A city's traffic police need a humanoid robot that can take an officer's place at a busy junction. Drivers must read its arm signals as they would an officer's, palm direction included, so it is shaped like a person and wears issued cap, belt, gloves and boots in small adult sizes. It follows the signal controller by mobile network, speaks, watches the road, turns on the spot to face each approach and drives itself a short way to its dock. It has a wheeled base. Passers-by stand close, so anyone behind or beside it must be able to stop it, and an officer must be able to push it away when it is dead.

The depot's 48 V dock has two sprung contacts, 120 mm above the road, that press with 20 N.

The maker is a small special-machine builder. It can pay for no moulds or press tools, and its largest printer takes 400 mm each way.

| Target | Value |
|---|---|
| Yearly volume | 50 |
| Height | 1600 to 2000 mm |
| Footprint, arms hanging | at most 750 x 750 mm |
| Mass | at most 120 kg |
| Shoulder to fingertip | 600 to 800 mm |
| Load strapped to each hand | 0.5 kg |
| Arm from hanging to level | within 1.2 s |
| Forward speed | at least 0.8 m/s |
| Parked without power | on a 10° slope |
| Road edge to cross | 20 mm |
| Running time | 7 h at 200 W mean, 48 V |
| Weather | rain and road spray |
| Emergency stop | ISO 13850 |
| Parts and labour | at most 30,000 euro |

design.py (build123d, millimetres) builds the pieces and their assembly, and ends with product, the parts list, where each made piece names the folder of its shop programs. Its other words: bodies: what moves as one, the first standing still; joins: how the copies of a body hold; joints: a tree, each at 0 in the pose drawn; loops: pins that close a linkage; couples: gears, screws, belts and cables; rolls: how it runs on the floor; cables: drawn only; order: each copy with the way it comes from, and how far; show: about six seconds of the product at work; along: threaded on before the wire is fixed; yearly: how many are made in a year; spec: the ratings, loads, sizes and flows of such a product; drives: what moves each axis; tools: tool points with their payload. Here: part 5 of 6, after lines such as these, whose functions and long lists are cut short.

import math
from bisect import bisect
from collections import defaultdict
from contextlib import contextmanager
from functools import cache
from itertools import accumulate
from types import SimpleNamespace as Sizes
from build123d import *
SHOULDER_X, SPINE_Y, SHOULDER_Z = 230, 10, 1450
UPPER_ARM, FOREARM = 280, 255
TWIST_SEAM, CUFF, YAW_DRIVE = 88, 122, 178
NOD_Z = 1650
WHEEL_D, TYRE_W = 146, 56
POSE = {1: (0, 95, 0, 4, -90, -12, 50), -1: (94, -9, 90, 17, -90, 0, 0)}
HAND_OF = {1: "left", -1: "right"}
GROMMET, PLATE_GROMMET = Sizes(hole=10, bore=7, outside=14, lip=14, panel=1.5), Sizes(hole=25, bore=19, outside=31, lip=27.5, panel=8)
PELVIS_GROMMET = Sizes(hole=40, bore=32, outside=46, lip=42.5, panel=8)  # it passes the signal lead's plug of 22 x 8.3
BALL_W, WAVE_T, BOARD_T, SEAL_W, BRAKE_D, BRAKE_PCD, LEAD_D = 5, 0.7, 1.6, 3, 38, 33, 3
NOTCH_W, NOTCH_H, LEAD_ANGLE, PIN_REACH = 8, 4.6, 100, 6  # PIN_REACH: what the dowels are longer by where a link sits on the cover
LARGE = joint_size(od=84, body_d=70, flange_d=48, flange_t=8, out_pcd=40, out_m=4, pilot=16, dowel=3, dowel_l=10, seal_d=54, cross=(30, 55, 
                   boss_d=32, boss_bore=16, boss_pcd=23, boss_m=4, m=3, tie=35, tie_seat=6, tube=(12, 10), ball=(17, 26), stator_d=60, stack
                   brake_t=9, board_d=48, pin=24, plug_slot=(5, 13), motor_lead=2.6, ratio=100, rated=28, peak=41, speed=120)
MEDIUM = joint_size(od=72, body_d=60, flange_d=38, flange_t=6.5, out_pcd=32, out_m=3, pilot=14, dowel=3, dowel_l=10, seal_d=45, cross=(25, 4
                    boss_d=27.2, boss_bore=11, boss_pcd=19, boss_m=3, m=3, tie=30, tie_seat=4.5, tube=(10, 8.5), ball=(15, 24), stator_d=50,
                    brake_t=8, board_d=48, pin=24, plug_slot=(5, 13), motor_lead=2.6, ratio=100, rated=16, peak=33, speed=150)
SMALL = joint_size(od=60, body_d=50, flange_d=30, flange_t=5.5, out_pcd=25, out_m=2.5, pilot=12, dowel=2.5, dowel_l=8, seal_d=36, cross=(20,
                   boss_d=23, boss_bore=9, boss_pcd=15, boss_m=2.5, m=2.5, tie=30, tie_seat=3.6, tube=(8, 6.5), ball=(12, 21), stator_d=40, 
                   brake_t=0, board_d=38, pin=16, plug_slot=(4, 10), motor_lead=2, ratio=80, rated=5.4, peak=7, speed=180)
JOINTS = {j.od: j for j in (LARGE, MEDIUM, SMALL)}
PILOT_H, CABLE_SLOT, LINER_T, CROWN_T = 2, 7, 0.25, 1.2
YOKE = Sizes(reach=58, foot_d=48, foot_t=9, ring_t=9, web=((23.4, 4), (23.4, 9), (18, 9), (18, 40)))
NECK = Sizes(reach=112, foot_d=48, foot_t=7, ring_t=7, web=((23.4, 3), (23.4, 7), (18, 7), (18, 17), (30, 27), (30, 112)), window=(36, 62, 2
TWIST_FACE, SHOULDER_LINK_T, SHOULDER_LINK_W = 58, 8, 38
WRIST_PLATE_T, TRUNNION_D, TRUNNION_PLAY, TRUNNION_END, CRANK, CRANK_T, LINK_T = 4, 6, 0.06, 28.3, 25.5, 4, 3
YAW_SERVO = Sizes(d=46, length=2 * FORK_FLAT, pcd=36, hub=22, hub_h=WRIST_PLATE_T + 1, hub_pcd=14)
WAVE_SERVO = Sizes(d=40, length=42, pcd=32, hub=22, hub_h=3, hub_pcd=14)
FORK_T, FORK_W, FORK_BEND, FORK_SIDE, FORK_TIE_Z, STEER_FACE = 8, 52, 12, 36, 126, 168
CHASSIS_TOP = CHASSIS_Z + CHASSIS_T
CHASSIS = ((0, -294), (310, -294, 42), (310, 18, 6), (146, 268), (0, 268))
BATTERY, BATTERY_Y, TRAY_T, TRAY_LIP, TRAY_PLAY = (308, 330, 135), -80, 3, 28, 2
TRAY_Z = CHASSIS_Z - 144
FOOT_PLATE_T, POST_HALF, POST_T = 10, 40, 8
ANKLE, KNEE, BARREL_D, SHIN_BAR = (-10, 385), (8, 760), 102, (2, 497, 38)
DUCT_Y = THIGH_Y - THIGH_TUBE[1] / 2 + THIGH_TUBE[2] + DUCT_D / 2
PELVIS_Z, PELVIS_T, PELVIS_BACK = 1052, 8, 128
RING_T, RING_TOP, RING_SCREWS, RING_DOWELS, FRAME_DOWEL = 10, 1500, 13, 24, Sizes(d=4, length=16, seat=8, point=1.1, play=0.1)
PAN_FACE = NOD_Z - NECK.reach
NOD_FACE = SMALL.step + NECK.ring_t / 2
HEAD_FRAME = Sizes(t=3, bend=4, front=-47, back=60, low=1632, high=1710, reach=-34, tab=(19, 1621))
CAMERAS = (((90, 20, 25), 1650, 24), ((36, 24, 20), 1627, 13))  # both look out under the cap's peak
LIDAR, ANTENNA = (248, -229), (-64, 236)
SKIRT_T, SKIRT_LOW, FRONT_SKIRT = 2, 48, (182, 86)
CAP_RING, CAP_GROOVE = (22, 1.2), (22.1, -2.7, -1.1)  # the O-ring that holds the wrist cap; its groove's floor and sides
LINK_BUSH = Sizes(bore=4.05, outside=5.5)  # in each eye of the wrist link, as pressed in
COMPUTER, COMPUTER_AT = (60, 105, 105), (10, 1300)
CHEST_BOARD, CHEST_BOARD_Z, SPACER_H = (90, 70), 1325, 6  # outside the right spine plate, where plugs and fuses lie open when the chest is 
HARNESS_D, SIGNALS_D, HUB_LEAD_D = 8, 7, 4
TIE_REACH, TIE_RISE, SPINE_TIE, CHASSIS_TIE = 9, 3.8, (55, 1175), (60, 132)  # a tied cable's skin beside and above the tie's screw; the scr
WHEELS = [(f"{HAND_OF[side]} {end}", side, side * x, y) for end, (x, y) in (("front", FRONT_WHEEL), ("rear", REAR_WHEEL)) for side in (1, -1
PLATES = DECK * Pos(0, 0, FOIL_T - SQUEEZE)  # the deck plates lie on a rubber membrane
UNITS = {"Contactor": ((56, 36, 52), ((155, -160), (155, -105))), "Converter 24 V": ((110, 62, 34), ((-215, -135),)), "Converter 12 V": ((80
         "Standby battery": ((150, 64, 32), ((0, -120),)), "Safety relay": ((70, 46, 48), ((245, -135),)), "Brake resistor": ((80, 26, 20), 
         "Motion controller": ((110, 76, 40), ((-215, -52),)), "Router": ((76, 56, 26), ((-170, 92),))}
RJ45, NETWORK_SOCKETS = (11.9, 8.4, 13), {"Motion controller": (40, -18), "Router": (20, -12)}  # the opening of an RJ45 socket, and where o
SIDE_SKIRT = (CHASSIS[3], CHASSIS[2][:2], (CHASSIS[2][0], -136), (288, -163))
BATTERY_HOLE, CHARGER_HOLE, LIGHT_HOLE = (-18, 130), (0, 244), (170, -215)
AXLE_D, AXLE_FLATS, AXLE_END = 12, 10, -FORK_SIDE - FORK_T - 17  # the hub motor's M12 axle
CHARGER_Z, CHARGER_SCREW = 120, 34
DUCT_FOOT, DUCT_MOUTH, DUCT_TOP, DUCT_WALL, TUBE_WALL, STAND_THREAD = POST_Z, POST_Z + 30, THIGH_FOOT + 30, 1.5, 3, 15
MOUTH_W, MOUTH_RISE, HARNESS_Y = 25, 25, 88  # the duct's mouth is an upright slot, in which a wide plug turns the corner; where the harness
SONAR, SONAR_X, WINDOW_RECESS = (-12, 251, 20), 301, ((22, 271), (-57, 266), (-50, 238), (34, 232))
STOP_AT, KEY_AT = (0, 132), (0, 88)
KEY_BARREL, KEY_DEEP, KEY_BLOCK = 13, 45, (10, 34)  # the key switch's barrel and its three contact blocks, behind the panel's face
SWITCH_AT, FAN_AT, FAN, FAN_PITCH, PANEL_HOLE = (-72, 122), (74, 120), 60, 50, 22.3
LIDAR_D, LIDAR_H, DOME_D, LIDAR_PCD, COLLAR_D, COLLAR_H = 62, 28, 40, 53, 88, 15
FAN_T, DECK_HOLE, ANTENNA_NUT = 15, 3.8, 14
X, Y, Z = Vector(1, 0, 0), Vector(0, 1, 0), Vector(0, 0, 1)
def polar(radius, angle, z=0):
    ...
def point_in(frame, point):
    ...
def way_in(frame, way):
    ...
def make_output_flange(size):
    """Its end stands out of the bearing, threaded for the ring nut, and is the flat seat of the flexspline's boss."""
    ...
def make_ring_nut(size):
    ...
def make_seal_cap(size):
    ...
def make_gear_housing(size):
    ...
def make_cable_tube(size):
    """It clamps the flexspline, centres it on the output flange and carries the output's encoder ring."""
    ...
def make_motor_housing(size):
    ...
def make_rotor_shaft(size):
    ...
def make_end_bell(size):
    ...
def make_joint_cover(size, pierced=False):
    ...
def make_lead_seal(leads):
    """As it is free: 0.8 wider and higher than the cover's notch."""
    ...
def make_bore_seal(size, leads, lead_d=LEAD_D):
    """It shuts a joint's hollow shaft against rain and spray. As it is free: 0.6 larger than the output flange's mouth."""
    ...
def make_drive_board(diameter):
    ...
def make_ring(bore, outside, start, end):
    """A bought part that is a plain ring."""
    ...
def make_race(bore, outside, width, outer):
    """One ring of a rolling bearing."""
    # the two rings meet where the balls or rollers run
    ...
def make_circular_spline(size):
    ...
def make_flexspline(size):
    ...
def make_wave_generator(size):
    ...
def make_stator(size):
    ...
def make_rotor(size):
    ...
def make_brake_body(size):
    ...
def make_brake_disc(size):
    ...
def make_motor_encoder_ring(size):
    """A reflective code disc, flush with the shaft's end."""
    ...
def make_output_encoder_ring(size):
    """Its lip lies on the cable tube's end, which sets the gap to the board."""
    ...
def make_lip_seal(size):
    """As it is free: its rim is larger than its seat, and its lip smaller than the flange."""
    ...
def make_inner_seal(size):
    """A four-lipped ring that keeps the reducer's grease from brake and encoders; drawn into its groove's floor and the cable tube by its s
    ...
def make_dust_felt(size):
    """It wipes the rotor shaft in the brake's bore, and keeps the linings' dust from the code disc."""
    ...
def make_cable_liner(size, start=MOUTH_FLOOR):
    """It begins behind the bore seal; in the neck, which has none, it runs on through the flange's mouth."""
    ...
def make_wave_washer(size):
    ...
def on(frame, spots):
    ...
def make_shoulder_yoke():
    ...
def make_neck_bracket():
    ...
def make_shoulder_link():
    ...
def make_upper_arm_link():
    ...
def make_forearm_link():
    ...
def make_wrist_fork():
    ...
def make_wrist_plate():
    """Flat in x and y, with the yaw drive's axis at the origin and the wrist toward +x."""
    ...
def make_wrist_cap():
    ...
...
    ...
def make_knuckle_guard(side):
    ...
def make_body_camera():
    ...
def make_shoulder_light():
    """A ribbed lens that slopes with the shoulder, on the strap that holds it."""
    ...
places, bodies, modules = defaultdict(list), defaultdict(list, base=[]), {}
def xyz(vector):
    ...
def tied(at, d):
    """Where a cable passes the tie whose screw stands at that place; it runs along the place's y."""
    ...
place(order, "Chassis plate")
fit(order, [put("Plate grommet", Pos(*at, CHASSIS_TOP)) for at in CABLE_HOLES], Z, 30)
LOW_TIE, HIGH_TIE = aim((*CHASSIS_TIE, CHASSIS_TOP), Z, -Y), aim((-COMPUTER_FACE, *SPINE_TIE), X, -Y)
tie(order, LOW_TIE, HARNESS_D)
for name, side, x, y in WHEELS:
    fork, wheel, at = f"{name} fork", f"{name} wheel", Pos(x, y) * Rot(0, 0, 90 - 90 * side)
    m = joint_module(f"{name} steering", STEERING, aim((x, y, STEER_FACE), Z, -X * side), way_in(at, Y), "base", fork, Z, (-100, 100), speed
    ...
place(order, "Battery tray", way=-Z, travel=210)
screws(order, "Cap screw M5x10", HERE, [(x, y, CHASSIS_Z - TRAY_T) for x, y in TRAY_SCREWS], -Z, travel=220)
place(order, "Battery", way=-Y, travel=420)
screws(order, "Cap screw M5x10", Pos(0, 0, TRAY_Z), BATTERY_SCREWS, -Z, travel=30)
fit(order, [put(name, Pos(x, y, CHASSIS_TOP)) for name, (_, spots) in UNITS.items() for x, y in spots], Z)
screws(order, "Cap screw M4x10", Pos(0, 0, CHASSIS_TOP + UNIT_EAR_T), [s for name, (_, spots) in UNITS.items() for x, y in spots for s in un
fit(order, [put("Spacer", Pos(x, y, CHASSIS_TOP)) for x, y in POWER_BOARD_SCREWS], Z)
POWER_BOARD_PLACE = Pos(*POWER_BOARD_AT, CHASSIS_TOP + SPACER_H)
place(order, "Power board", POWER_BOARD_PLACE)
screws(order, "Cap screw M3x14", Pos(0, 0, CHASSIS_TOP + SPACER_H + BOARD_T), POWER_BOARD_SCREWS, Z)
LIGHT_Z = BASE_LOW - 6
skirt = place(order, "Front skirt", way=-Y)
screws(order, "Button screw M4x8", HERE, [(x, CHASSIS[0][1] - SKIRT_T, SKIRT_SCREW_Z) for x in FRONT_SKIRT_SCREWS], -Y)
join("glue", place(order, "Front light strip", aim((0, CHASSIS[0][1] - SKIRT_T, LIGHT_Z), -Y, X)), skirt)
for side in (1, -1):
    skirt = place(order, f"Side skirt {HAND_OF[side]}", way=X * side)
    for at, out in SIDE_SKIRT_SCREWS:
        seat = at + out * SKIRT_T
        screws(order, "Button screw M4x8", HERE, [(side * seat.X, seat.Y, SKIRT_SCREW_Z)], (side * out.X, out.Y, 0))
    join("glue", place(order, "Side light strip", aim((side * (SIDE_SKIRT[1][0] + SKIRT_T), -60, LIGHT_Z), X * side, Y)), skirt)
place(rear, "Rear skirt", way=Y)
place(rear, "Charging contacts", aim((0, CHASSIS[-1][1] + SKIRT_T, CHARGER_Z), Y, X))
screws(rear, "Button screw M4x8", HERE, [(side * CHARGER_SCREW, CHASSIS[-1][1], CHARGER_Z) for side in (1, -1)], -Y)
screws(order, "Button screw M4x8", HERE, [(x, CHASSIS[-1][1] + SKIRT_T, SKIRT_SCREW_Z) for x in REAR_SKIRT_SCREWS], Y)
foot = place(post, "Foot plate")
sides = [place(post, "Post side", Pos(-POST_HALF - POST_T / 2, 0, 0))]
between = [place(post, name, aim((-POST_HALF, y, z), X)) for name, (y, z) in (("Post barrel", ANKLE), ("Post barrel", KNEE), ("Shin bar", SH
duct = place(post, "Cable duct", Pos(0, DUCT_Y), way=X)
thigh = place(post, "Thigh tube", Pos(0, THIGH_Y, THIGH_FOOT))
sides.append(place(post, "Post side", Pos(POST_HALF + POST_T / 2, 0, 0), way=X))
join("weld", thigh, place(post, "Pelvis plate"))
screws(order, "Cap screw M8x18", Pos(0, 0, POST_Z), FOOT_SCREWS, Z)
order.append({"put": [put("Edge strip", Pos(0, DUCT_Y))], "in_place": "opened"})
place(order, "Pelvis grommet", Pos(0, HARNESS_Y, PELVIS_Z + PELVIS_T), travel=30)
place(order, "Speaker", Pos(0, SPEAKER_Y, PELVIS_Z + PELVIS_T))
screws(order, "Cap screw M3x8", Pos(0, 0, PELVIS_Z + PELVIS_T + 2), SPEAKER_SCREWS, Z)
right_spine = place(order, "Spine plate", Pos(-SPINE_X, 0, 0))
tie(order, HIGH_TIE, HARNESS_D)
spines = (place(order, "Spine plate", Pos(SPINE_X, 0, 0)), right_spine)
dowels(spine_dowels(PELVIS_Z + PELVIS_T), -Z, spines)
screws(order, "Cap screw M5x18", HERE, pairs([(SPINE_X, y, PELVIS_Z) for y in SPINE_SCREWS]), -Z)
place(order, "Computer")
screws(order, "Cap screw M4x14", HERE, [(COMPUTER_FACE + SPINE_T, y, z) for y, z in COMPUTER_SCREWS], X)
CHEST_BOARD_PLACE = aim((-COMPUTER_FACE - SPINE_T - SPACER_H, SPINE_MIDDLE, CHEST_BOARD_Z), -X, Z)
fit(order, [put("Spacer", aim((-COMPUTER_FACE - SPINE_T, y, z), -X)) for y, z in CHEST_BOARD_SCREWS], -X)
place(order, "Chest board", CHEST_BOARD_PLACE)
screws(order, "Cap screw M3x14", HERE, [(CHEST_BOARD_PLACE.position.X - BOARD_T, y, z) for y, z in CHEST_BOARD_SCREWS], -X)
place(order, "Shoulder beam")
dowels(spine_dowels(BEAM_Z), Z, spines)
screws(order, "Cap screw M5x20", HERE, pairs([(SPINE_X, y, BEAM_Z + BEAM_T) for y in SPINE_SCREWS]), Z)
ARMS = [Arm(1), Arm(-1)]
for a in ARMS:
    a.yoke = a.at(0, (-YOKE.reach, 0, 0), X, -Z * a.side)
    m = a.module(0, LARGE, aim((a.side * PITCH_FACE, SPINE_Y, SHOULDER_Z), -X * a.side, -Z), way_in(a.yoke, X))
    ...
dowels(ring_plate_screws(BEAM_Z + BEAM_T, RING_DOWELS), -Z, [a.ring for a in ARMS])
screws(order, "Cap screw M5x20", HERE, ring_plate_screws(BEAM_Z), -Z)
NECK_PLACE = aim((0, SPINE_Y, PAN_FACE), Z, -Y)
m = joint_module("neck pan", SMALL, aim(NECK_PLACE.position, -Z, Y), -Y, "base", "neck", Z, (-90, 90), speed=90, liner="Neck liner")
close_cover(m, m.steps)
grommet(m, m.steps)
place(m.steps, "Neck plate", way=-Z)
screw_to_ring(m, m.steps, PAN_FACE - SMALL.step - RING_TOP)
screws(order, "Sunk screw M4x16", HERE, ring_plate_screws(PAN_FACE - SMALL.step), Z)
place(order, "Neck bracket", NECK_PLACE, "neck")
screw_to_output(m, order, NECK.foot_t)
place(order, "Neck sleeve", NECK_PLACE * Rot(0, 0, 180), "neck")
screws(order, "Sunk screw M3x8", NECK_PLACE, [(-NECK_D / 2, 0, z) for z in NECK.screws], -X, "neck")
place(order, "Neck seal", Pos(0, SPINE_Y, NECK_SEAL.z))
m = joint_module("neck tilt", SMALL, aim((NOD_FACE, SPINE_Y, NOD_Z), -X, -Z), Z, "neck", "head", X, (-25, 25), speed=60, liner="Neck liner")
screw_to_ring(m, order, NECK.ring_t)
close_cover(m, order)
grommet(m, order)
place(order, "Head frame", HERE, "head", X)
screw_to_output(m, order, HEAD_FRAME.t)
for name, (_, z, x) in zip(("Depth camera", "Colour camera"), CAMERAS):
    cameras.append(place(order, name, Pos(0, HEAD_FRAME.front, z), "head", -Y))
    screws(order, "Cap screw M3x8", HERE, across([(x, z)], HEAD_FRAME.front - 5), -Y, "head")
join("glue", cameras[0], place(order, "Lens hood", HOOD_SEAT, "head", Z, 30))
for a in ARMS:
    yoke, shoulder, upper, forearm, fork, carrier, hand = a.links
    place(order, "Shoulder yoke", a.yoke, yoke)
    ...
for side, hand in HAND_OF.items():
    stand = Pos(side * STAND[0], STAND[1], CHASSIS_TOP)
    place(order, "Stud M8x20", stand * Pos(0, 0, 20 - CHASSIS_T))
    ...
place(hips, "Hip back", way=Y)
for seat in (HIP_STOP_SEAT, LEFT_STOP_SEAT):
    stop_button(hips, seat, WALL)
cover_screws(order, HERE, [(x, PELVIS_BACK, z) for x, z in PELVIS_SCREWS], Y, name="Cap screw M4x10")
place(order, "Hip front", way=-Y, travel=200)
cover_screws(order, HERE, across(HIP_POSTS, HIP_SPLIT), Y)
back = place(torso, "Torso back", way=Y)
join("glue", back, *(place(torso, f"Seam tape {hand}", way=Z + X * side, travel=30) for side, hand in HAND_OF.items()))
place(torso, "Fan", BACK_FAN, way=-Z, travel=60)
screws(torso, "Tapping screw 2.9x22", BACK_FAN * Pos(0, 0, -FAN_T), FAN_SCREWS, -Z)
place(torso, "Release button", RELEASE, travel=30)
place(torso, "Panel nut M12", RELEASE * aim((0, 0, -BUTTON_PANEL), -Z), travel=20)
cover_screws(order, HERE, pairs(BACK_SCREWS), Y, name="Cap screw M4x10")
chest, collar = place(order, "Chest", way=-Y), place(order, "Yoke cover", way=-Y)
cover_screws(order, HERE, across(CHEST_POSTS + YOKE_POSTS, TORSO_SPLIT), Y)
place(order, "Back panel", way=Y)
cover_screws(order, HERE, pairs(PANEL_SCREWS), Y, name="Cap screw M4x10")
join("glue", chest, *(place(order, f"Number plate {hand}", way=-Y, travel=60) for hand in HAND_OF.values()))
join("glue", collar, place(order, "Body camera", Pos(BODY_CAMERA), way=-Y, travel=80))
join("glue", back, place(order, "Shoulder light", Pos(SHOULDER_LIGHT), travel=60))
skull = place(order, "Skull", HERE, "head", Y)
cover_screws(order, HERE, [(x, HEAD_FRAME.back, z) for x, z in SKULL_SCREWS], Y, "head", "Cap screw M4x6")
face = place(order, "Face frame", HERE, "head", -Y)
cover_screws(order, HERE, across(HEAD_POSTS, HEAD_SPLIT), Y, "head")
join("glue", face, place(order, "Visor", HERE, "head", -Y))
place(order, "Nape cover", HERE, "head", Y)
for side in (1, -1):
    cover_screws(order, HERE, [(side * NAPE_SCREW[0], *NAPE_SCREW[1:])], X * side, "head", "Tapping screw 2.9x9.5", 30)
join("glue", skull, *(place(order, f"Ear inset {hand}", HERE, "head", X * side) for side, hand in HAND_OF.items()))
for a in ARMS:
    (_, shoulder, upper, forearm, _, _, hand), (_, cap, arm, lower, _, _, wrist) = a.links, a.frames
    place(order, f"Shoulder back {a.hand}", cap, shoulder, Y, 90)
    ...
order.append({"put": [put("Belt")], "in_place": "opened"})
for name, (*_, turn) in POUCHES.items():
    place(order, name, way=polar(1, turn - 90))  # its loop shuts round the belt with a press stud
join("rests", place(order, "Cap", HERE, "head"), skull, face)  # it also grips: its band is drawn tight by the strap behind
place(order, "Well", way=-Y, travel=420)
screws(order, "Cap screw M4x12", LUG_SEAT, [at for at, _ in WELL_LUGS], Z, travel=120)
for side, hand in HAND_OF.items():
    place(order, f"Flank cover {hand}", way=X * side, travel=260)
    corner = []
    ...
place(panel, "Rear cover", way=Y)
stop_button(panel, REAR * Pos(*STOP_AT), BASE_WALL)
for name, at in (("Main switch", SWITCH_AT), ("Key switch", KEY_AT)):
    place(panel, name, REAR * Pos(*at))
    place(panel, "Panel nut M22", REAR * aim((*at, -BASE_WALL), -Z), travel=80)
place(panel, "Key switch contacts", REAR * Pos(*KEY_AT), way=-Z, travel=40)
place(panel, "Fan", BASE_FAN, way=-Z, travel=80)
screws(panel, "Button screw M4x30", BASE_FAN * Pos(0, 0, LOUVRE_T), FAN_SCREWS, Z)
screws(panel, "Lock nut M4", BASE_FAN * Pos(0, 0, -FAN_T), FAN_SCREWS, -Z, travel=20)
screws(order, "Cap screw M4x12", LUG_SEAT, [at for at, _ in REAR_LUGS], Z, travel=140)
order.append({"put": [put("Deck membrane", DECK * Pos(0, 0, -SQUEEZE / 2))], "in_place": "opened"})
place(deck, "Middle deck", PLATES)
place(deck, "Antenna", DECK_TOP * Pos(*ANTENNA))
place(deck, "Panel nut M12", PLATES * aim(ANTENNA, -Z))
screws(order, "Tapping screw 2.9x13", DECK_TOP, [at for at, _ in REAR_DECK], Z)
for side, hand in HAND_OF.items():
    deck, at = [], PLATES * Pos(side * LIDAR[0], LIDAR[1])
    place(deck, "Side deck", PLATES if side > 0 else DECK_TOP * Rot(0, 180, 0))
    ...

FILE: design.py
# ================================================================ Electrics
# Rails
#   48 V, 30 A: battery pack (own 40 A fuse), main switch, 30 A fuse on the power board; it feeds the 12 V converter and the contactors.
#     With the main switch on, the contacts charge the pack at 15 A through a 20 A fuse and an ideal diode (two 4 milliohm FETs side by side, 0.7 W), so they are dead to the touch.
#   48 V drives: behind two contactors in series. The first closes alone; a relay then charges the rail through 4.7 ohm, and opens again when the second has closed.
#     A chopper feeds the braking resistor. Fuses: 6.3 A for each wheel module, 7 A for the 24 V converter, 20 A for the torso.
#   24 V, 10 A: converter on the drives' rail; size 60 joints and wrist drives (4 A fuse for each arm, 3 A for the neck).
#   12 V, 10 A: converter. Fuses: 6.3 A for computer, speaker and torso fan; 4 A for motion controller, safety relay, contactor coils and the standby battery's charger;
#     3 A for router and scanners; 2 A for light strips and base fan. The computer feeds the cameras.
#   24 V standby: a small battery, 3 A fuse, and the closed auxiliary contacts of both open contactors.
# Loads
#   Each built joint: motor, brake and both encoders are on its own drive board, which pulses the brake down to 24 V.
#   Each arm has three pairs from the chest board: 48 V for both shoulder joints, 48 V for twist and elbow (6.3 A fuse each; 6.2 A at peak torque and full speed),
#     and 24 V for forearm and wrist. A pair passes unbroken through the joints that it doesn't feed. Every pair is 0.5 mm2 in PTFE, and its own return.
#   Each wheel module has its own pair from the power board. The hub motor has its drive built in, draws 4 A at most, and is fed through the steering joint's board.
#   CAN, 500 kbit/s: one line for the wheels, one for each arm and one for the neck, all from the motion controller and each with two terminators.
#   Ethernet: the router's switch joins motion controller (patch cable from lid to lid), computer (cable in the post) and both scanners. Orders, signal phases and scans reach the controller over it;
#     if it is silent for 0.2 s, the controller halts base and arms.
#   Stop: the buttons on rear cover and both hips and the key's two closed contacts lie in series in both channels of the safety relay, which drops both contactors. Every drive loses its supply, and the brakes close.
#   Brake release, only while the drives are dead: the key frees wheels and steering, so that the robot can be pushed; the button at the nape frees the arms while it is held.
#     A key that is left turned keeps the stop chain open, so the robot cannot start; it comes out only when it is turned back.
#   The motion controller holds the base to 0.4 m/s sideways and backward, where it is narrow.
#   Scanners and antenna: router, which also feeds the scanners. Ultrasonic sensors: motion controller.
# Leads are made up and tested beforehand. Those that are threaded through a joint end in plugs of two or three poles: 7 x 2 for the bores of 9.5 and 8, 5 x 2 for the bore of 6.
# The cameras have a 1.8 mm coaxial lead each, for video and supply, with MMCX plugs of 3.5. They go through the neck first, and the 5 x 2 plug then passes between them.
# A cased unit's terminals are drawn as three sockets, and each cable as one round lead
cables = []
POWER_PLUGS = {"battery": (-50, 45), "charger": (-33, 45), "torso": (-16, 45), "signals": (8, 45), "24 V": (32, 45), "12 V": (52, 45),
               "control": (4, 12), "lights": (26, 12), "router": (41, 12), "standby": (4, -16), "auxiliary": (-10, -16), "key": (16, -16),
               "contactors": (-47, -45), "right front": (-27, -45), "left front": (-10, -45), "right rear": (7, -45), "left rear": (24, -45), "resistor": (46, -45)}
CHEST_PLUGS = {"torso": (-4, -21), "signals": (-4, 0), "left": (31, 15), "right": (31, -15), "neck": (15, 27), "computer": (-2, 27), "speaker": (-16, 27), "fan": (-28, 27), "release": (15, -28)}
HEADER_H, PLUG_H, LANE, TWIN = 9, 18, 272, (-LEAD_D / 2, LEAD_D / 2)  # an upright socket, and the plug in it, over which a lead runs straight


def cable(d, *stretches):
    """A cable along stretches of (body, corners), bent at each corner to a little over three diameters."""
    stops = [(on_body, Vector(p)) for on_body, corners in stretches for p in corners]
    ways = [(q - p).normalized() for (_, p), (_, q) in zip(stops, stops[1:])]
    through = []
    for (on_body, p), a, b in zip(stops, ways[:1] + ways, ways + ways[-1:]):
        run = 3.1 * d * math.tan(math.radians(a.get_angle(b)) / 2)
        through += [[on_body, xyz(p - a * run), xyz(a)], [on_body, xyz(p + b * run), xyz(b)]] if run > 0.05 else [[on_body, xyz(p), xyz(a)]]
    cables.append({"d": d, "finish": "black rubber", "through": through})


def out_of(m, x=0, y=0, frame=None):
    """From a joint's board through its cable tube."""
    return (m.case, on(frame or m.at, [(x, y, m.j.board_z)])), (m.output, on(frame or m.at, [(x, y, m.j.cross_back)]))


def notch(m, start, y=0):
    """From a radius in through the notch of a joint's cover to the plug on its board."""
    return on(m.at, [(r, y, m.j.lead_z) for r in (start, m.j.hat_d / 2 - 6)])


def socket_of(name, k, run=17, copy=0):
    """Out of one of a unit's three sockets."""
    (length, width, height), spots = UNITS[name]
    x, y = spots[copy]
    return [(x + k * length / 4, y + width / 2 - 5 + out, CHASSIS_TOP + height / 2) for out in (0, run)]


def up_from(name, k, height=LANE, run=17, copy=0):
    start = socket_of(name, k, run, copy)
    return [*start, (*start[1][:2], height)]


def up_from_network(name, height):
    """Out of the RJ45 socket in a unit's lid."""
    ((_, _, lid), (spot,)), socket_at = UNITS[name], Vector(*NETWORK_SOCKETS[name])
    return [Vector(*spot, z) + socket_at for z in (CHASSIS_TOP + lid - RJ45[2], height)]


def down_to(plug, height=LANE):
    end = point_in(POWER_BOARD_PLACE, (*POWER_PLUGS[plug], BOARD_T + HEADER_H))
    return [(end.X, end.Y, height), end]


def from_chest(plug, run=14):
    return on(CHEST_BOARD_PLACE, [(*CHEST_PLUGS[plug], BOARD_T + out) for out in (HEADER_H, PLUG_H + run)])


def behind_panel(at, depth, run):
    return on(REAR, [(*at, -depth), (*at, -depth - run)])


def fixed(d, *corners):
    cable(d, ("base", corners))


for m in modules.values():  # the motor's leads, in glass-fibre sleeving, and the brake's
    j = m.j
    cable(j.motor_lead, (m.case, on(m.at, [polar(j.board_d / 2 - 2.3, LEAD_ANGLE, z) for z in (j.stack_back + j.overhang, j.bell_end + 1)])))
    if j.brake_t:
        cable(1.2, (m.case, on(m.at, [polar(BRAKE_D / 2 + 0.65, LEAD_ANGLE, z) for z in (j.brake_front + j.brake_t - 2, j.bell_end + 1)])))

# ---------------------------------------------------------------- Base
fixed(6, (BATTERY_HOLE[0], BATTERY_Y + BATTERY[1] / 2 + 12, TRAY_Z + 106), (*BATTERY_HOLE, TRAY_Z + 106), (*BATTERY_HOLE, 236), (-18, 165, 280), (50, 165, 284), *behind_panel((SWITCH_AT[0] + 5, SWITCH_AT[1]), 40, 24)[::-1])
fixed(6, *behind_panel((SWITCH_AT[0] - 5, SWITCH_AT[1]), 40, 24), (155, 110, 280), *down_to("battery", 280))
fixed(4, (0, CHASSIS[-1][1] + SKIRT_T, CHARGER_Z), (*CHARGER_HOLE, CHARGER_Z), (*CHARGER_HOLE, 229), (28, CHARGER_HOLE[1], 229), (30, 205, 229), (45, 165, 262), (165, 120, 262), *down_to("charger", 262))
fixed(4, *up_from("Contactor", -1, 266, 19, 1), *down_to("contactors", 266))
fixed(4, *up_from("Contactor", 0, 285), (175, -90, 285), *down_to("contactors", 280))
fixed(4, *up_from("Contactor", -1, 278), *up_from("Contactor", 0, 278, 19, 1)[::-1])
for copy, height in enumerate((270, 274)):
    fixed(3, *up_from("Contactor", 1, height, copy=copy), *up_from("Safety relay", -1, height)[::-1])
fixed(3, *up_from("Contactor", 1, 262, 15, 1), *down_to("auxiliary", 262))
fixed(3, *up_from("Safety relay", 1), *down_to("control"))
fixed(3, *behind_panel(STOP_AT, EMERGENCY_STOP_DEEP, 15), (130, 150, 294), (240, 20, 294), *up_from("Safety relay", 0, 288)[::-1])
fixed(3, *behind_panel(KEY_AT, KEY_DEEP, 15), (35, 185, 266), (170, 135, 268), (225, 50, 278), *down_to("key", 278))
fixed(3, *behind_panel((KEY_AT[0] + KEY_BLOCK[0], KEY_AT[1]), KEY_DEEP, 15), (10, 180, 272), (135, 142, 296), (244, 20, 298), *up_from("Safety relay", 0, 285, 15)[::-1])
fixed(3, *socket_of("Standby battery", 1, 15), (110, -78, 232), (128, -50, 258), *down_to("standby", 258))
fixed(4, *up_from("Brake resistor", 1, 284, 19), *down_to("resistor", 284))
fixed(4, *up_from("Converter 24 V", 1, 266, 15), (-80, 8, 266), (80, 8, 266), (160, 0, 266), *down_to("24 V", 266))
fixed(4, *up_from("Converter 12 V", 1, 272, 16), (-135, 0, 272), (140, 0, 272), *down_to("12 V", 272))
fixed(3, *up_from("Motion controller", 1, 260, 11), (-130, 4, 260), (140, 4, 260), *down_to("control", 260))
fixed(4, *up_from_network("Motion controller", 290), *up_from_network("Router", 290)[::-1])
fixed(3, *up_from("Router", 1, 266), (-100, 122, 280), (140, 122, 286), *down_to("router", 286))
fixed(3, *up_from("Router", 0, 262), (-110, 170, 300), *on(PLATES, [(ANTENNA[0], ANTENNA[1] - 30, -19), (*ANTENNA, -19), (*ANTENNA, -9)]))
fixed(2, *on(BASE_FAN, [(-FAN / 2, -15, -7), (-FAN / 2 - 8, -15, -7)]), (-25, 205, 270), (150, 145, 274), *down_to("lights", 274))
WHEEL_WAYS = {"left front": [(196, -200, 268)], "right front": [(196, -190, 264), (150, -236, 240), (112, -226, 221), (-112, -226, 221), (-150, -247, 247)],
              "left rear": [(150, -10, 256), (140, 110, 256), (30, 145, 256)], "right rear": [(145, -10, 262), (135, 112, 262), (-5, 150, 262)]}
for name, *_ in WHEELS:
    m, leg, under = modules[f"{name} steering"], -FORK_SIDE - FORK_T - TIE_RISE - HUB_LEAD_D / 2, STEER_FACE - 15.5
    for y in TWIN:
        way = [Vector(corner) + Z * y for corner in WHEEL_WAYS[name]]
        fixed(LEAD_D, *down_to(name, way[0].Z)[::-1], *way, *notch(m, 65, y))
    aside = FORK_W / 2 + 5
    cable(HUB_LEAD_D, *out_of(m), (m.output, on(m.fork, [(0, 0, under), (-12, aside + 4, under), (leg - 4, aside + 2, under)]) + on(tied(m.tie, HUB_LEAD_D), [(0, -16, 0), (0, 12, 0)])
                                   + on(m.fork, [(AXLE_END - 16, 4, WHEEL_D / 2 + 24), (AXLE_END - 12, 0, WHEEL_D / 2), (AXLE_END + 2, 0, WHEEL_D / 2)])))
for side, hand in HAND_OF.items():
    scanner = on(PLATES, [(side * (LIDAR[0] - 12), LIDAR[1] + out, -16) for out in (LIDAR_D / 2 - 2.5, 50)])
    fixed(3, *scanner, *([(125, -60, 282), (125, -12, 276), (-130, -12, 276)] if side > 0 else [(-200, -60, 280)]), *up_from("Router", -1, 280)[::-1])
    fixed(2, (side * (SONAR_X - 22), *SONAR[:2]), (side * (SONAR_X - 36), *SONAR[:2]), *([(150, 16, 251), (-150, 16, 251), (-170, -7, 266)] if side > 0 else [(-255, -7, 268)]), *up_from("Motion controller", (side - 1) / 2, 266, 12)[::-1])
    fixed(2, (side * (SIDE_SKIRT[1][0] + 4), -125, LIGHT_Z), (side * (SIDE_SKIRT[1][0] + 4), -142, LIGHT_Z), (side * 296, -175, 175), (side * 185, -200, 186), (side * LIGHT_HOLE[0], LIGHT_HOLE[1], 194), (side * LIGHT_HOLE[0], LIGHT_HOLE[1], 275),
          *([(215, -175, 277)] if side > 0 else [(-140, -40, 278), (-140, 22, 276), (80, 22, 276), (150, 0, 277)]), *down_to("lights", 277))
fixed(2, (150, CHASSIS[0][1] - 4, LIGHT_Z), (192, CHASSIS[0][1] - 4, LIGHT_Z), (192, -275, LIGHT_Z), (173, -240, 186), (173, -218, 194), (173, -218, 279), *down_to("lights", 279))


# ---------------------------------------------------------------- Post, torso and head
def up_the_post(x, y, z=0):
    """In at the duct's mouth and out of the grommet in the pelvis plate."""
    return [(x, DUCT_Y + 56, DUCT_MOUTH + z), (x, DUCT_Y + y - 4, DUCT_MOUTH + z), (x, HARNESS_Y - 2 + y, PELVIS_Z + 40)]


fixed(HARNESS_D, *down_to("torso", 285)[::-1], (160, 119, 270), *on(tied(LOW_TIE, HARNESS_D), [(0, 35, 0), (0, -16, 0)]), *up_the_post(4.5, -1, -2),
      *on(tied(HIGH_TIE, HARNESS_D), [(0, 25, 0), (0, -25, 0)]), (-34, 0, 1250), (-34, -50, 1290), (-105, -52, 1321), *from_chest("torso", 25.5)[::-1])
fixed(SIGNALS_D, *down_to("signals", 292)[::-1], (150, 128, 282), (70, 134, 246), *up_the_post(-4, -1, -2),
      (-28, 42, 1150), (-26, 42, 1200), (-24, 0, 1256), (-26, -48, 1300), (-102, -42, 1334), *from_chest("signals", 22.5)[::-1])
fixed(4, *up_from("Router", -1, 262, 19), (-110, 132, 262), *up_the_post(-2, 5, 5.5), (20, 50, 1200), (20, 50, COMPUTER_AT[1] - COMPUTER[2] / 2))
fixed(3, *up_from("Safety relay", 0, 291, 19), (232, 20, 297), (140, 136, 290), *up_the_post(2.5, 5.5, 6), (-20, 76, 1122), *on(HIP_STOP_SEAT, [(0, -60, -39), (0, -19, -39)]))
fixed(3, *on(HIP_STOP_SEAT, [(5, -13, -39), (5, -40, -39)]), (-40, 104, 1104), (40, 104, 1104), *on(LEFT_STOP_SEAT, [(-5, -40, -39), (-5, -13, -39)]))  # from hip to hip, behind the harness
fixed(4, *from_chest("computer", 13), (-92, 76, 1323), (10, 84, 1310), (10, COMPUTER_AT[0] + COMPUTER[1] / 2, 1310))
fixed(2.5, *from_chest("speaker", 9), (-88, 42, 1268), (-60, 30, 1250), (-60, 25, 1200), (-20, 20, 1180), (0, 12, 1130), (0, 12, PELVIS_Z + PELVIS_T + 33))
fixed(2, *from_chest("fan", 8), (-80, 72, 1262), *on(BACK_FAN, [(FAN / 2 + 10, 20, -8), (FAN / 2, 20, -8)]))
fixed(2, *from_chest("release", 8), (-88, 0, 1402), (-60, 50, 1440), (0, 50, 1480), *on(RELEASE, [(0, 0, -19), (0, 0, -14)]))
pan, tilt = modules["neck pan"], modules["neck tilt"]
fixed(LEAD_D, *from_chest("neck", 11), (-90, 22, 1375), (-84, 22, 1405), (-20, 55, 1430), *notch(pan, 45))
cable(LEAD_D, *out_of(pan, 0, -1.1), ("neck", on(NECK_PLACE, [(0, -1.1, 9), (0, -18, 15.5), (0, NOD_FACE - SMALL.lead_z, 70)]) + notch(tilt, 28)[1:]))
CAMERA_Y = HEAD_FRAME.front - 10
for side, x, camera in ((1, 20, [(52, -30, NOD_Z - 22), (38, CAMERA_Y, NOD_Z - 26), (38, CAMERA_Y, CAMERAS[0][1] - CAMERAS[0][0][2] / 2)]),
                        (-1, 0, [(44, CAMERA_Y, CAMERAS[1][1]), (CAMERAS[1][0][0] / 2, CAMERA_Y, CAMERAS[1][1])])):
    near, wide = SPINE_Y + side * 0.9, SPINE_Y + side * 4
    cable(1.8, ("base", [(x, SPINE_Y, COMPUTER_AT[1] + COMPUTER[2] / 2), (x, SPINE_Y, 1425), (1.4, near, 1450)]), *out_of(pan, side * 0.9, 1.4),
          ("neck", [(x, y, PAN_FACE + z) for x, y, z in ((1.4, near, 9.5), (16, near, 15), (14, wide, 36), (-14, wide, 56), (-24, wide, 80), (-42, wide, 92), (-42, near, NECK.reach))]),
          *out_of(tilt, 0, -side * 0.9), ("head", [(45.5 + side * 1.5, near, NOD_Z), *camera]))

# ---------------------------------------------------------------- Arms
# Between two boards the wires lie loose in sleeves, and take the joint's twist; drawn as two leads down to the elbow and one beyond it
for a in ARMS:
    yoke, shoulder, upper, forearm, fork, carrier, hand = a.links
    pitch, roll, twist, elbow, turn = (modules[name] for name in a.names[:5])
    along = lambda k, *corners: [a.point(k, c) for c in corners]
    for y in TWIN:
        beside = lambda frame, corners: [p + way_in(frame, Y) * y for p in corners]
        over = [(-92, 24 + y, 1404), (20, 28 + y, 1408), (70, SPINE_Y + y, 1402)] if a.side > 0 else []
        fixed(LEAD_D, *from_chest(a.hand, 11), *over, *notch(pitch, 48, y))
        cable(LEAD_D, *out_of(pitch, frame=Pos(way_in(roll.at, Y) * y) * pitch.at), (yoke, beside(roll.at, on(a.yoke, [(0, 0, 11), (0, -19, 16.8)])) + notch(roll, YOKE.reach - 16.8, y)))
        shift = Pos(a.way(1, X) * y)
        cable(LEAD_D, *out_of(roll, frame=shift * roll.at), (shoulder, on(shift, along(1, (0, 51.5, 0), (0, 47, -50), (0, 0, -50), (0, 0, -TWIST_FACE - 20)))), out_of(twist, frame=shift * twist.at)[0])
        back = y * way_in(twist.at, Y).dot(way_in(elbow.at, Y))
        cable(LEAD_D, (upper, notch(twist, 33, y)[::-1] + beside(twist.at, along(2, (-28.7, 0, -175), (-28, 0, 39.5 - UPPER_ARM))) + notch(elbow, 32.2, back)))
    cable(LEAD_D, *out_of(elbow), (forearm, along(3, (41, 0, 0)) + notch(turn, 37)))
    cable(LEAD_D, *out_of(turn), (fork, along(4, (0, 0, YAW_SERVO.d / 2 - YAW_DRIVE))))
    cable(LEAD_D, (fork, along(4, (16, 0, -YAW_SERVO.d / 2 - YAW_DRIVE), (16, 0, -218))), (carrier, along(5, (-16, 0, 37), (-16, 0, 12))))  # an S with slack for the yaw

# ================================================================ Materials, finishes and bought units
STEEL, FORK_STEEL, SHAFT_STEEL = "mild steel S235", "structural steel S355", "alloy steel 42CrMo4"
ALLOY, HARD_ALLOY, SHEET, NYLON, RUBBER = "aluminium 6061-T6", "aluminium 7075-T6", "aluminium 5052-H32", "PA12", "rubber EPDM"
YELLOW, BLACK, DARK, GREY, LIGHT_GREY, SILVER, POWDER = "#d8f020 paint", "#17181b paint", "#2a2c30 paint", "#55585e paint", "#8d9096 paint", "#b4b7bc paint", "#25272b paint"
CLEAR_ANODISED, BLACK_ANODISED = "anodised aluminium", "#202125 anodised"
REDUCER = {size: f"strain wave reducer, short hollow cup set {frame}, {JOINTS[size].ratio} to 1, {JOINTS[size].rated} N m" for size, frame in ((84, 20), (72, 17), (60, 14))}
MOTOR = {84: "frameless torque motor 60 x 10, bore 33, 0.5 N m, 48 V 5.5 A", 72: "frameless torque motor 50 x 8, bore 26, 0.25 N m, 48 V 3.4 A", 60: "frameless torque motor 40 x 8, bore 17, 0.1 N m, 24 V 2.7 A"}
CROSSED_ROLLER = {size: "crossed roller bearing {} x {} x {}, split outer ring".format(*j.cross) for size, j in JOINTS.items()}
BRAKE = {84: "slim spring-applied brake 0.6 N m, 24 V 4 W, bore 17", 72: "slim spring-applied brake 0.3 N m, 24 V 3 W, bore 15"}
HUB_MOTOR = "servo hub motor 48 V 150 W, 6 N m, with built-in CAN drive, 10 N m spring-applied brake with 24 V release input, and air tyre 146 x 56"
STOP_BUTTON = "emergency stop button 22 mm, 30 mm head, twist release, 2 NC"
KEY_SWITCH = "sealed key switch 22 mm, two positions, key free at run only, 1 NO and 2 positively opening NC, 24 V 5 A"
YAW_DRIVE_UNIT, HAND_DRIVE_UNIT = (f"servo actuator {s.d} x {s.length} with 50 to 1 gear, encoder and CAN driver, 24 V 30 W, 3 N m" for s in (YAW_SERVO, WAVE_SERVO))
SCANNER, DUTY_BELT, GLOVE_UNIT = "laser scanner 360 degrees, 12 V 6.5 W", "police duty belt with buckle and four pouches", "fingerless traffic glove"


def made(folder, material, finish, threads=None):
    return {"folder": folder, "material": material, "finish": finish, **({"threads": threads} if threads else {})}

def bought(what, material, finish, grams, threads=None, **flags):
    return {"bought": what, "material": material, "finish": finish, "grams": grams, **({"threads": threads} if threads else {}), **flags}


def gesture(seconds, left=None, right=None, **others):
    move = {name: angle - now for a, angles in zip(ARMS, (left, right)) if angles for name, angle, now in zip(a.names, angles, POSE[a.side])}
    return {"move": {**move, **{name.replace("_", " "): value for name, value in others.items()}}, "seconds": seconds}


def steer(angle):
    return {f"{name} steering": angle for name, *_ in WHEELS}


AT_EASE = (0, 8, 0, 10, 0, 0, 0)

if __name__ == "__main__":
    assembly = Compound(children=[
        *[at * make_chassis_plate() for at in places["Chassis plate"]],  # Chassis plate
        *[at * make_foot_plate() for at in places["Foot plate"]],  # Foot plate
        *[at * make_post_side() for at in places["Post side"]],  # Post side
        *[at * make_cable_duct() for at in places["Cable duct"]],  # Cable duct
        *[at * make_thigh_tube() for at in places["Thigh tube"]],  # Thigh tube
        *[at * make_pelvis_plate() for at in places["Pelvis plate"]],  # Pelvis plate
        *[at * make_wheel_fork() for at in places["Wheel fork"]],  # Wheel fork
        *[at * make_battery_tray() for at in places["Battery tray"]],  # Battery tray
        *[at * make_tube(BARREL_D, TUBE_WALL, 2 * POST_HALF) for at in places["Post barrel"]],  # Post barrel
        *[at * make_tube(SHIN_BAR[2], TUBE_WALL, 2 * POST_HALF) for at in places["Shin bar"]],  # Shin bar
        *[at * make_front_skirt() for at in places["Front skirt"]],  # Front skirt
        *[at * make_rear_skirt() for at in places["Rear skirt"]],  # Rear skirt
        *[at * make_middle_deck() for at in places["Middle deck"]],  # Middle deck
        *[at * make_side_deck() for at in places["Side deck"]],  # Side deck
        *[at * make_spine_plate() for at in places["Spine plate"]],  # Spine plate
        *[at * make_shoulder_beam() for at in places["Shoulder beam"]],  # Shoulder beam
        *[at * make_shoulder_ring() for at in places["Shoulder ring"]],  # Shoulder ring
        *[at * make_neck_plate() for at in places["Neck plate"]],  # Neck plate
        *[at * make_neck_bracket() for at in places["Neck bracket"]],  # Neck bracket
        *[at * make_shoulder_yoke() for at in places["Shoulder yoke"]],  # Shoulder yoke
        *[at * make_shoulder_link() for at in places["Shoulder link"]],  # Shoulder link
        *[at * make_upper_arm_link() for at in places["Upper arm link"]],  # Upper arm link
        *[at * make_forearm_link() for at in places["Forearm link"]],  # Forearm link
        *[at * make_wrist_fork() for at in places["Wrist fork"]],  # Wrist fork
        *[at * make_wrist_cap() for at in places["Wrist cap"]],  # Wrist cap
        *[at * make_wrist_crank() for at in places["Wrist crank"]],  # Wrist crank
        *[at * make_wrist_link() for at in places["Wrist link"]],  # Wrist link
        *[at * make_boot_stand() for at in places["Boot stand"]],  # Boot stand
        *[at * make_wrist_plate() for at in places["Wrist plate"]],  # Wrist plate
        *[at * make_wrist_carrier() for at in places["Wrist carrier"]],  # Wrist carrier
        *[at * make_head_frame() for at in places["Head frame"]],  # Head frame
        *[at * make_hand_bracket() for at in places["Hand bracket"]],  # Hand bracket
        *[at * make_side_skirt(1) for at in places["Side skirt left"]],  # Side skirt left
        *[at * make_corner_cover(1) for at in places["Corner cover left"]],  # Corner cover left
        *[at * make_flank_cover(1) for at in places["Flank cover left"]],  # Flank cover left
        *[at * make_side_window(1) for at in places["Side window left"]],  # Side window left
        *[at * make_leg(1) for at in places["Leg left"]],  # Leg left
        *[at * make_number_plate(1) for at in places["Number plate left"]],  # Number plate left
        *[at * make_ear_inset(1) for at in places["Ear inset left"]],  # Ear inset left
        *[at * make_shoulder_front(1) for at in places["Shoulder front left"]],  # Shoulder front left
        *[at * make_shoulder_back(1) for at in places["Shoulder back left"]],  # Shoulder back left
        *[at * make_forearm_outer(1) for at in places["Forearm outer left"]],  # Forearm outer left
        *[at * make_forearm_inner(1) for at in places["Forearm inner left"]],  # Forearm inner left
        *[at * make_hand(1) for at in places["Hand left"]],  # Hand left
        *[at * make_side_skirt(-1) for at in places["Side skirt right"]],  # Side skirt right
        *[at * make_corner_cover(-1) for at in places["Corner cover right"]],  # Corner cover right
        *[at * make_flank_cover(-1) for at in places["Flank cover right"]],  # Flank cover right
        *[at * make_side_window(-1) for at in places["Side window right"]],  # Side window right
        *[at * make_leg(-1) for at in places["Leg right"]],  # Leg right
        *[at * make_number_plate(-1) for at in places["Number plate right"]],  # Number plate right
        *[at * make_ear_inset(-1) for at in places["Ear inset right"]],  # Ear inset right
        *[at * make_shoulder_front(-1) for at in places["Shoulder front right"]],  # Shoulder front right
        *[at * make_shoulder_back(-1) for at in places["Shoulder back right"]],  # Shoulder back right
        *[at * make_forearm_outer(-1) for at in places["Forearm outer right"]],  # Forearm outer right
        *[at * make_forearm_inner(-1) for at in places["Forearm inner right"]],  # Forearm inner right
        *[at * make_hand(-1) for at in places["Hand right"]],  # Hand right
        *[at * make_well() for at in places["Well"]],  # Well
        *[at * make_rear_cover() for at in places["Rear cover"]],  # Rear cover
        *[at * make_scanner_collar() for at in places["Scanner collar"]],  # Scanner collar
        *[at * make_hip_front() for at in places["Hip front"]],  # Hip front
        *[at * make_hip_back() for at in places["Hip back"]],  # Hip back
        *[at * make_chest() for at in places["Chest"]],  # Chest
        *[at * make_yoke_cover() for at in places["Yoke cover"]],  # Yoke cover
        *[at * make_torso_back() for at in places["Torso back"]],  # Torso back
        *[at * make_back_panel() for at in places["Back panel"]],  # Back panel
        *[at * make_neck_sleeve() for at in places["Neck sleeve"]],  # Neck sleeve
        *[at * make_face_frame() for at in places["Face frame"]],  # Face frame
        *[at * make_skull() for at in places["Skull"]],  # Skull
        *[at * make_nape_cover() for at in places["Nape cover"]],  # Nape cover
        *[at * make_barrel_half() for at in places["Barrel half"]],  # Barrel half
        *[at * make_arm_back() for at in places["Arm back"]],  # Arm back
        *[at * make_arm_front() for at in places["Arm front"]],  # Arm front
        *[at * make_inner_elbow_cover() for at in places["Inner elbow cover"]],  # Inner elbow cover
        *[at * make_elbow_sleeve() for at in places["Elbow sleeve"]],  # Elbow sleeve
        *[at * make_visor() for at in places["Visor"]],  # Visor
        *[at * make_lead_seal(2) for at in places["Twin lead seal"]],  # Twin lead seal
        *[at * make_lead_seal(1) for at in places["Single lead seal"]],  # Single lead seal
        *[at * make_bore_seal(84, 1, HUB_LEAD_D) for at in places["Bore seal"]],  # Bore seal
        *[at * make_bore_seal(84, 2) for at in places["Twin bore seal 84"]],  # Twin bore seal 84
        *[at * make_bore_seal(72, 2) for at in places["Twin bore seal 72"]],  # Twin bore seal 72
        *[at * make_bore_seal(72, 1) for at in places["Single bore seal 72"]],  # Single bore seal 72
        *[at * make_bore_seal(60, 1) for at in places["Single bore seal 60"]],  # Single bore seal 60
        *[at * make_neck_seal() for at in places["Neck seal"]],  # Neck seal
        *[at * make_deck_membrane() for at in places["Deck membrane"]],  # Deck membrane
        *[at * make_power_board() for at in places["Power board"]],  # Power board
        *[at * make_chest_board() for at in places["Chest board"]],  # Chest board
        *[at * make_drive_board(48) for at in places["Drive board 48"]],  # Drive board 48
        *[at * make_drive_board(38) for at in places["Drive board 38"]],  # Drive board 38
        *[at * make_output_flange(84) for at in places["Output flange 84"]],  # Output flange 84
        *[at * make_ring_nut(84) for at in places["Ring nut 84"]],  # Ring nut 84
        *[at * make_seal_cap(84) for at in places["Seal cap 84"]],  # Seal cap 84
        *[at * make_gear_housing(84) for at in places["Gear housing 84"]],  # Gear housing 84
        *[at * make_cable_tube(84) for at in places["Cable tube 84"]],  # Cable tube 84
        *[at * make_motor_housing(84) for at in places["Motor housing 84"]],  # Motor housing 84
        *[at * make_rotor_shaft(84) for at in places["Rotor shaft 84"]],  # Rotor shaft 84
        *[at * make_end_bell(84) for at in places["End bell 84"]],  # End bell 84
        *[at * make_joint_cover(84) for at in places["Joint cover 84"]],  # Joint cover 84
        *[at * make_circular_spline(84) for at in places["Circular spline 84"]],  # Circular spline 84
        *[at * make_flexspline(84) for at in places["Flexspline 84"]],  # Flexspline 84
        *[at * make_wave_generator(84) for at in places["Wave generator 84"]],  # Wave generator 84
        *[at * make_stator(84) for at in places["Stator 84"]],  # Stator 84
        *[at * make_rotor(84) for at in places["Rotor 84"]],  # Rotor 84
        *[at * make_race(*LARGE.cross, True) for at in places["Crossed roller outer ring 84"]],  # Crossed roller outer ring 84
        *[at * make_race(*LARGE.ball, BALL_W, True) for at in places["Ball bearing outer ring 84"]],  # Ball bearing outer ring 84
        *[at * make_race(*LARGE.cross, False) for at in places["Crossed roller inner ring 84"]],  # Crossed roller inner ring 84
        *[at * make_race(*LARGE.ball, BALL_W, False) for at in places["Ball bearing inner ring 84"]],  # Ball bearing inner ring 84
        *[at * make_brake_body(84) for at in places["Brake body 84"]],  # Brake body 84
        *[at * make_brake_disc(84) for at in places["Brake disc 84"]],  # Brake disc 84
        *[at * make_motor_encoder_ring(84) for at in places["Motor encoder ring 84"]],  # Motor encoder ring 84
        *[at * make_output_encoder_ring(84) for at in places["Output encoder ring 84"]],  # Output encoder ring 84
        *[at * make_lip_seal(84) for at in places["Lip seal 84"]],  # Lip seal 84
        *[at * make_inner_seal(84) for at in places["Inner seal 84"]],  # Inner seal 84
        *[at * make_dust_felt(84) for at in places["Dust felt 84"]],  # Dust felt 84
        *[at * make_cable_liner(84) for at in places["Cable liner 84"]],  # Cable liner 84
        *[at * make_wave_washer(84) for at in places["Wave washer 84"]],  # Wave washer 84
        *[at * make_output_flange(72) for at in places["Output flange 72"]],  # Output flange 72
        *[at * make_ring_nut(72) for at in places["Ring nut 72"]],  # Ring nut 72
        *[at * make_seal_cap(72) for at in places["Seal cap 72"]],  # Seal cap 72
        *[at * make_gear_housing(72) for at in places["Gear housing 72"]],  # Gear housing 72
        *[at * make_cable_tube(72) for at in places["Cable tube 72"]],  # Cable tube 72
        *[at * make_motor_housing(72) for at in places["Motor housing 72"]],  # Motor housing 72
        *[at * make_rotor_shaft(72) for at in places["Rotor shaft 72"]],  # Rotor shaft 72
        *[at * make_end_bell(72) for at in places["End bell 72"]],  # End bell 72
        *[at * make_joint_cover(72) for at in places["Joint cover 72"]],  # Joint cover 72
        *[at * make_circular_spline(72) for at in places["Circular spline 72"]],  # Circular spline 72
        *[at * make_flexspline(72) for at in places["Flexspline 72"]],  # Flexspline 72
        *[at * make_wave_generator(72) for at in places["Wave generator 72"]],  # Wave generator 72
        *[at * make_stator(72) for at in places["Stator 72"]],  # Stator 72
        *[at * make_rotor(72) for at in places["Rotor 72"]],  # Rotor 72
        *[at * make_race(*MEDIUM.cross, True) for at in places["Crossed roller outer ring 72"]],  # Crossed roller outer ring 72
        *[at * make_race(*MEDIUM.ball, BALL_W, True) for at in places["Ball bearing outer ring 72"]],  # Ball bearing outer ring 72
        *[at * make_race(*MEDIUM.cross, False) for at in places["Crossed roller inner ring 72"]],  # Crossed roller inner ring 72
        *[at * make_race(*MEDIUM.ball, BALL_W, False) for at in places["Ball bearing inner ring 72"]],  # Ball bearing inner ring 72
        *[at * make_brake_body(72) for at in places["Brake body 72"]],  # Brake body 72
        *[at * make_brake_disc(72) for at in places["Brake disc 72"]],  # Brake disc 72
        *[at * make_motor_encoder_ring(72) for at in places["Motor encoder ring 72"]],  # Motor encoder ring 72
        *[at * make_output_encoder_ring(72) for at in places["Output encoder ring 72"]],  # Output encoder ring 72
        *[at * make_lip_seal(72) for at in places["Lip seal 72"]],  # Lip seal 72
        *[at * make_inner_seal(72) for at in places["Inner seal 72"]],  # Inner seal 72
        *[at * make_dust_felt(72) for at in places["Dust felt 72"]],  # Dust felt 72
        *[at * make_cable_liner(72) for at in places["Cable liner 72"]],  # Cable liner 72
        *[at * make_wave_washer(72) for at in places["Wave washer 72"]],  # Wave washer 72
        *[at * make_output_flange(60) for at in places["Output flange 60"]],  # Output flange 60
        *[at * make_ring_nut(60) for at in places["Ring nut 60"]],  # Ring nut 60
        *[at * make_seal_cap(60) for at in places["Seal cap 60"]],  # Seal cap 60
        *[at * make_gear_housing(60) for at in places["Gear housing 60"]],  # Gear housing 60
        *[at * make_cable_tube(60) for at in places["Cable tube 60"]],  # Cable tube 60
        *[at * make_motor_housing(60) for at in places["Motor housing 60"]],  # Motor housing 60
        *[at * make_rotor_shaft(60) for at in places["Rotor shaft 60"]],  # Rotor shaft 60
        *[at * make_end_bell(60) for at in places["End bell 60"]],  # End bell 60
        *[at * make_joint_cover(60, pierced=True) for at in places["Joint cover 60"]],  # Joint cover 60
        *[at * make_joint_cover(60) for at in places["Closed joint cover 60"]],  # Closed joint cover 60
        *[at * make_circular_spline(60) for at in places["Circular spline 60"]],  # Circular spline 60
        *[at * make_flexspline(60) for at in places["Flexspline 60"]],  # Flexspline 60
        *[at * make_wave_generator(60) for at in places["Wave generator 60"]],  # Wave generator 60
        *[at * make_stator(60) for at in places["Stator 60"]],  # Stator 60
        *[at * make_rotor(60) for at in places["Rotor 60"]],  # Rotor 60
        *[at * make_race(*SMALL.cross, True) for at in places["Crossed roller outer ring 60"]],  # Crossed roller outer ring 60
        *[at * make_race(*SMALL.ball, BALL_W, True) for at in places["Ball bearing outer ring 60"]],  # Ball bearing outer ring 60
        *[at * make_race(*SMALL.cross, False) for at in places["Crossed roller inner ring 60"]],  # Crossed roller inner ring 60
        *[at * make_race(*SMALL.ball, BALL_W, False) for at in places["Ball bearing inner ring 60"]],  # Ball bearing inner ring 60
        *[at * make_motor_encoder_ring(60) for at in places["Motor encoder ring 60"]],  # Motor encoder ring 60
        *[at * make_output_encoder_ring(60) for at in places["Output encoder ring 60"]],  # Output encoder ring 60
        *[at * make_lip_seal(60) for at in places["Lip seal 60"]],  # Lip seal 60
        *[at * make_inner_seal(60) for at in places["Inner seal 60"]],  # Inner seal 60
        *[at * make_cable_liner(60) for at in places["Cable liner 60"]],  # Cable liner 60
        *[at * make_cable_liner(60, -PILOT_H) for at in places["Neck liner 60"]],  # Neck liner 60
        *[at * make_wave_washer(60) for at in places["Wave washer 60"]],  # Wave washer 60
        *[at * make_hub_axle() for at in places["Hub motor axle"]],  # Hub motor axle
        *[at * make_hub_rotor() for at in places["Hub motor rotor"]],  # Hub motor rotor
        *[at * make_tyre() for at in places["Hub motor tyre"]],  # Hub motor tyre
        *[at * make_servo_case(YAW_SERVO.d) for at in places["Yaw drive case"]],  # Yaw drive case
        *[at * make_servo_output(YAW_SERVO.d) for at in places["Yaw drive output"]],  # Yaw drive output
        *[at * make_servo_case(WAVE_SERVO.d) for at in places["Hand drive case"]],  # Hand drive case
        *[at * make_servo_output(WAVE_SERVO.d) for at in places["Hand drive output"]],  # Hand drive output
        *[at * make_flanged_bush_bush() for at in places["Wrist bush"]],  # Wrist bush
        *[at * make_ring(LINK_BUSH.bore, LINK_BUSH.outside, 0, LINK_T) for at in places["Link bush"]],  # Link bush
        *[at * make_grommet(GROMMET) for at in places["Grommet"]],  # Grommet
        *[at * make_grommet(PLATE_GROMMET) for at in places["Plate grommet"]],  # Plate grommet
        *[at * make_grommet(PELVIS_GROMMET) for at in places["Pelvis grommet"]],  # Pelvis grommet
        *[at * make_cable_tie_tie(HARNESS_D) for at in places["Cable tie 8"]],  # Cable tie 8
        *[at * make_cable_tie_tie(HUB_LEAD_D) for at in places["Cable tie 4"]],  # Cable tie 4
        *[at * make_edge_strip() for at in places["Edge strip"]],  # Edge strip
        *[at * make_seam_tape(1) for at in places["Seam tape left"]],  # Seam tape left
        *[at * make_seam_tape(-1) for at in places["Seam tape right"]],  # Seam tape right
        *[at * make_socket_tape() for at in places["Socket tape"]],  # Socket tape
        *[at * make_shoulder_screw() for at in places["Shoulder screw"]],  # Shoulder screw
        *[at * make_battery() for at in places["Battery"]],  # Battery
        *[at * make_unit("Contactor") for at in places["Contactor"]],  # Contactor
        *[at * make_unit("Converter 24 V") for at in places["Converter 24 V"]],  # Converter 24 V
        *[at * make_unit("Converter 12 V") for at in places["Converter 12 V"]],  # Converter 12 V
        *[at * make_unit("Standby battery") for at in places["Standby battery"]],  # Standby battery
        *[at * make_unit("Safety relay") for at in places["Safety relay"]],  # Safety relay
        *[at * make_unit("Brake resistor") for at in places["Brake resistor"]],  # Brake resistor
        *[at * make_unit("Motion controller") for at in places["Motion controller"]],  # Motion controller
        *[at * make_unit("Router") for at in places["Router"]],  # Router
        *[at * make_computer() for at in places["Computer"]],  # Computer
        *[at * make_speaker() for at in places["Speaker"]],  # Speaker
        *[at * make_camera(0) for at in places["Depth camera"]],  # Depth camera
        *[at * make_lens_hood() for at in places["Lens hood"]],  # Lens hood
        *[at * make_camera(1) for at in places["Colour camera"]],  # Colour camera
        *[at * make_lidar() for at in places["Laser scanner"]],  # Laser scanner
        *[at * make_lidar_dome() for at in places["Scanner dome"]],  # Scanner dome
        *[at * make_sonar() for at in places["Ultrasonic sensor"]],  # Ultrasonic sensor
        *[at * make_antenna() for at in places["Antenna"]],  # Antenna
        *[at * make_emergency_stop_body() for at in places["Stop button"]],  # Stop button
        *[at * make_emergency_stop_head() for at in places["Stop button head"]],  # Stop button head
        *[at * make_emergency_stop_nut() for at in places["Stop button ring"]],  # Stop button ring
        *[at * make_emergency_stop_contacts() for at in places["Stop button contacts"]],  # Stop button contacts
        *[at * make_main_switch() for at in places["Main switch"]],  # Main switch
        *[at * make_key_switch() for at in places["Key switch"]],  # Key switch
        *[at * make_key_contacts() for at in places["Key switch contacts"]],  # Key switch contacts
        *[at * make_release_button() for at in places["Release button"]],  # Release button
        *[at * make_nut(22, 27, 3) for at in places["Panel nut M22"]],  # Panel nut M22
        *[at * make_nut(12, ANTENNA_NUT, 2) for at in places["Panel nut M12"]],  # Panel nut M12
        *[at * make_fan() for at in places["Fan"]],  # Fan
        *[at * make_charging_contacts() for at in places["Charging contacts"]],  # Charging contacts
        *[at * make_light_strip(300) for at in places["Front light strip"]],  # Front light strip
        *[at * make_light_strip(130) for at in places["Side light strip"]],  # Side light strip
        *[at * make_ring(3.2, 6, 0, SPACER_H) for at in places["Spacer"]],  # Spacer
        *[at * make_cap() for at in places["Cap"]],  # Cap
        *[at * make_boot() for at in places["Boot"]],  # Boot
        *[at * make_belt() for at in places["Belt"]],  # Belt
        *[at * make_pouch("Torch holster") for at in places["Torch holster"]],  # Torch holster
        *[at * make_pouch("Radio pouch") for at in places["Radio pouch"]],  # Radio pouch
        *[at * make_pouch("Small pouch") for at in places["Small pouch"]],  # Small pouch
        *[at * make_pouch("Belt bag") for at in places["Belt bag"]],  # Belt bag
        *[at * make_glove(1) for at in places["Glove left"]],  # Glove left
        *[at * make_knuckle_guard(1) for at in places["Knuckle guard left"]],  # Knuckle guard left
        *[at * make_glove(-1) for at in places["Glove right"]],  # Glove right
        *[at * make_knuckle_guard(-1) for at in places["Knuckle guard right"]],  # Knuckle guard right
        *[at * make_glove_cuff() for at in places["Glove cuff"]],  # Glove cuff
        *[at * make_body_camera() for at in places["Body camera"]],  # Body camera
        *[at * make_shoulder_light() for at in places["Shoulder light"]],  # Shoulder light
        *[at * make_nut(4, 7, 3.2, 1.8) for at in places["Lock nut M4"]],  # Lock nut M4
        *[at * make_ring(6.4, 12, 0, 1.6) for at in places["Washer M6"]],  # Washer M6
        *[at * make_o_ring(*CAP_RING) for at in places["Cap O-ring"]],  # Cap O-ring
        *[at * make_nut(12, 18, 10.8, 3.6) for at in places["Axle nut"]],  # Axle nut
        *[at * make_pin(8, -20, 0) for at in places["Stud M8x20"]],  # Stud M8x20
        *[at * make_pin(LARGE.dowel, 0, LARGE.dowel_l) for at in places["Dowel 3"]],  # Dowel 3
        *[at * make_pin(SMALL.dowel, 0, SMALL.dowel_l) for at in places["Dowel 2.5"]],  # Dowel 2.5
        *[at * make_pin(2.5, 0, 16) for at in places["Dowel 2.5x16"]],  # Dowel 2.5x16
        *[at * make_pin(2.5, 0, 22) for at in places["Dowel 2.5x22"]],  # Dowel 2.5x22
        *[at * make_pin(3, 0, 24) for at in places["Dowel 3x24"]],  # Dowel 3x24
        *[at * make_pin(3, 0, 30) for at in places["Dowel 3x30"]],  # Dowel 3x30
        *[at * make_pin(FRAME_DOWEL.d, 0, FRAME_DOWEL.length) for at in places["Dowel 4x16"]],  # Dowel 4x16
        *[at * make_tapping_screw(13) for at in places["Tapping screw 2.9x13"]],  # Tapping screw 2.9x13
        *[at * make_tapping_screw(9.5) for at in places["Tapping screw 2.9x9.5"]],  # Tapping screw 2.9x9.5
        *[at * make_tapping_screw(22) for at in places["Tapping screw 2.9x22"]],  # Tapping screw 2.9x22
        *[at * make_button_screw(4, 8) for at in places["Button screw M4x8"]],  # Button screw M4x8
        *[at * make_button_screw(4, 30) for at in places["Button screw M4x30"]],  # Button screw M4x30
        *[at * make_cap_screw(2, 6) for at in places["Cap screw M2x6"]],  # Cap screw M2x6
        *[at * make_cap_screw(2, 8) for at in places["Cap screw M2x8"]],  # Cap screw M2x8
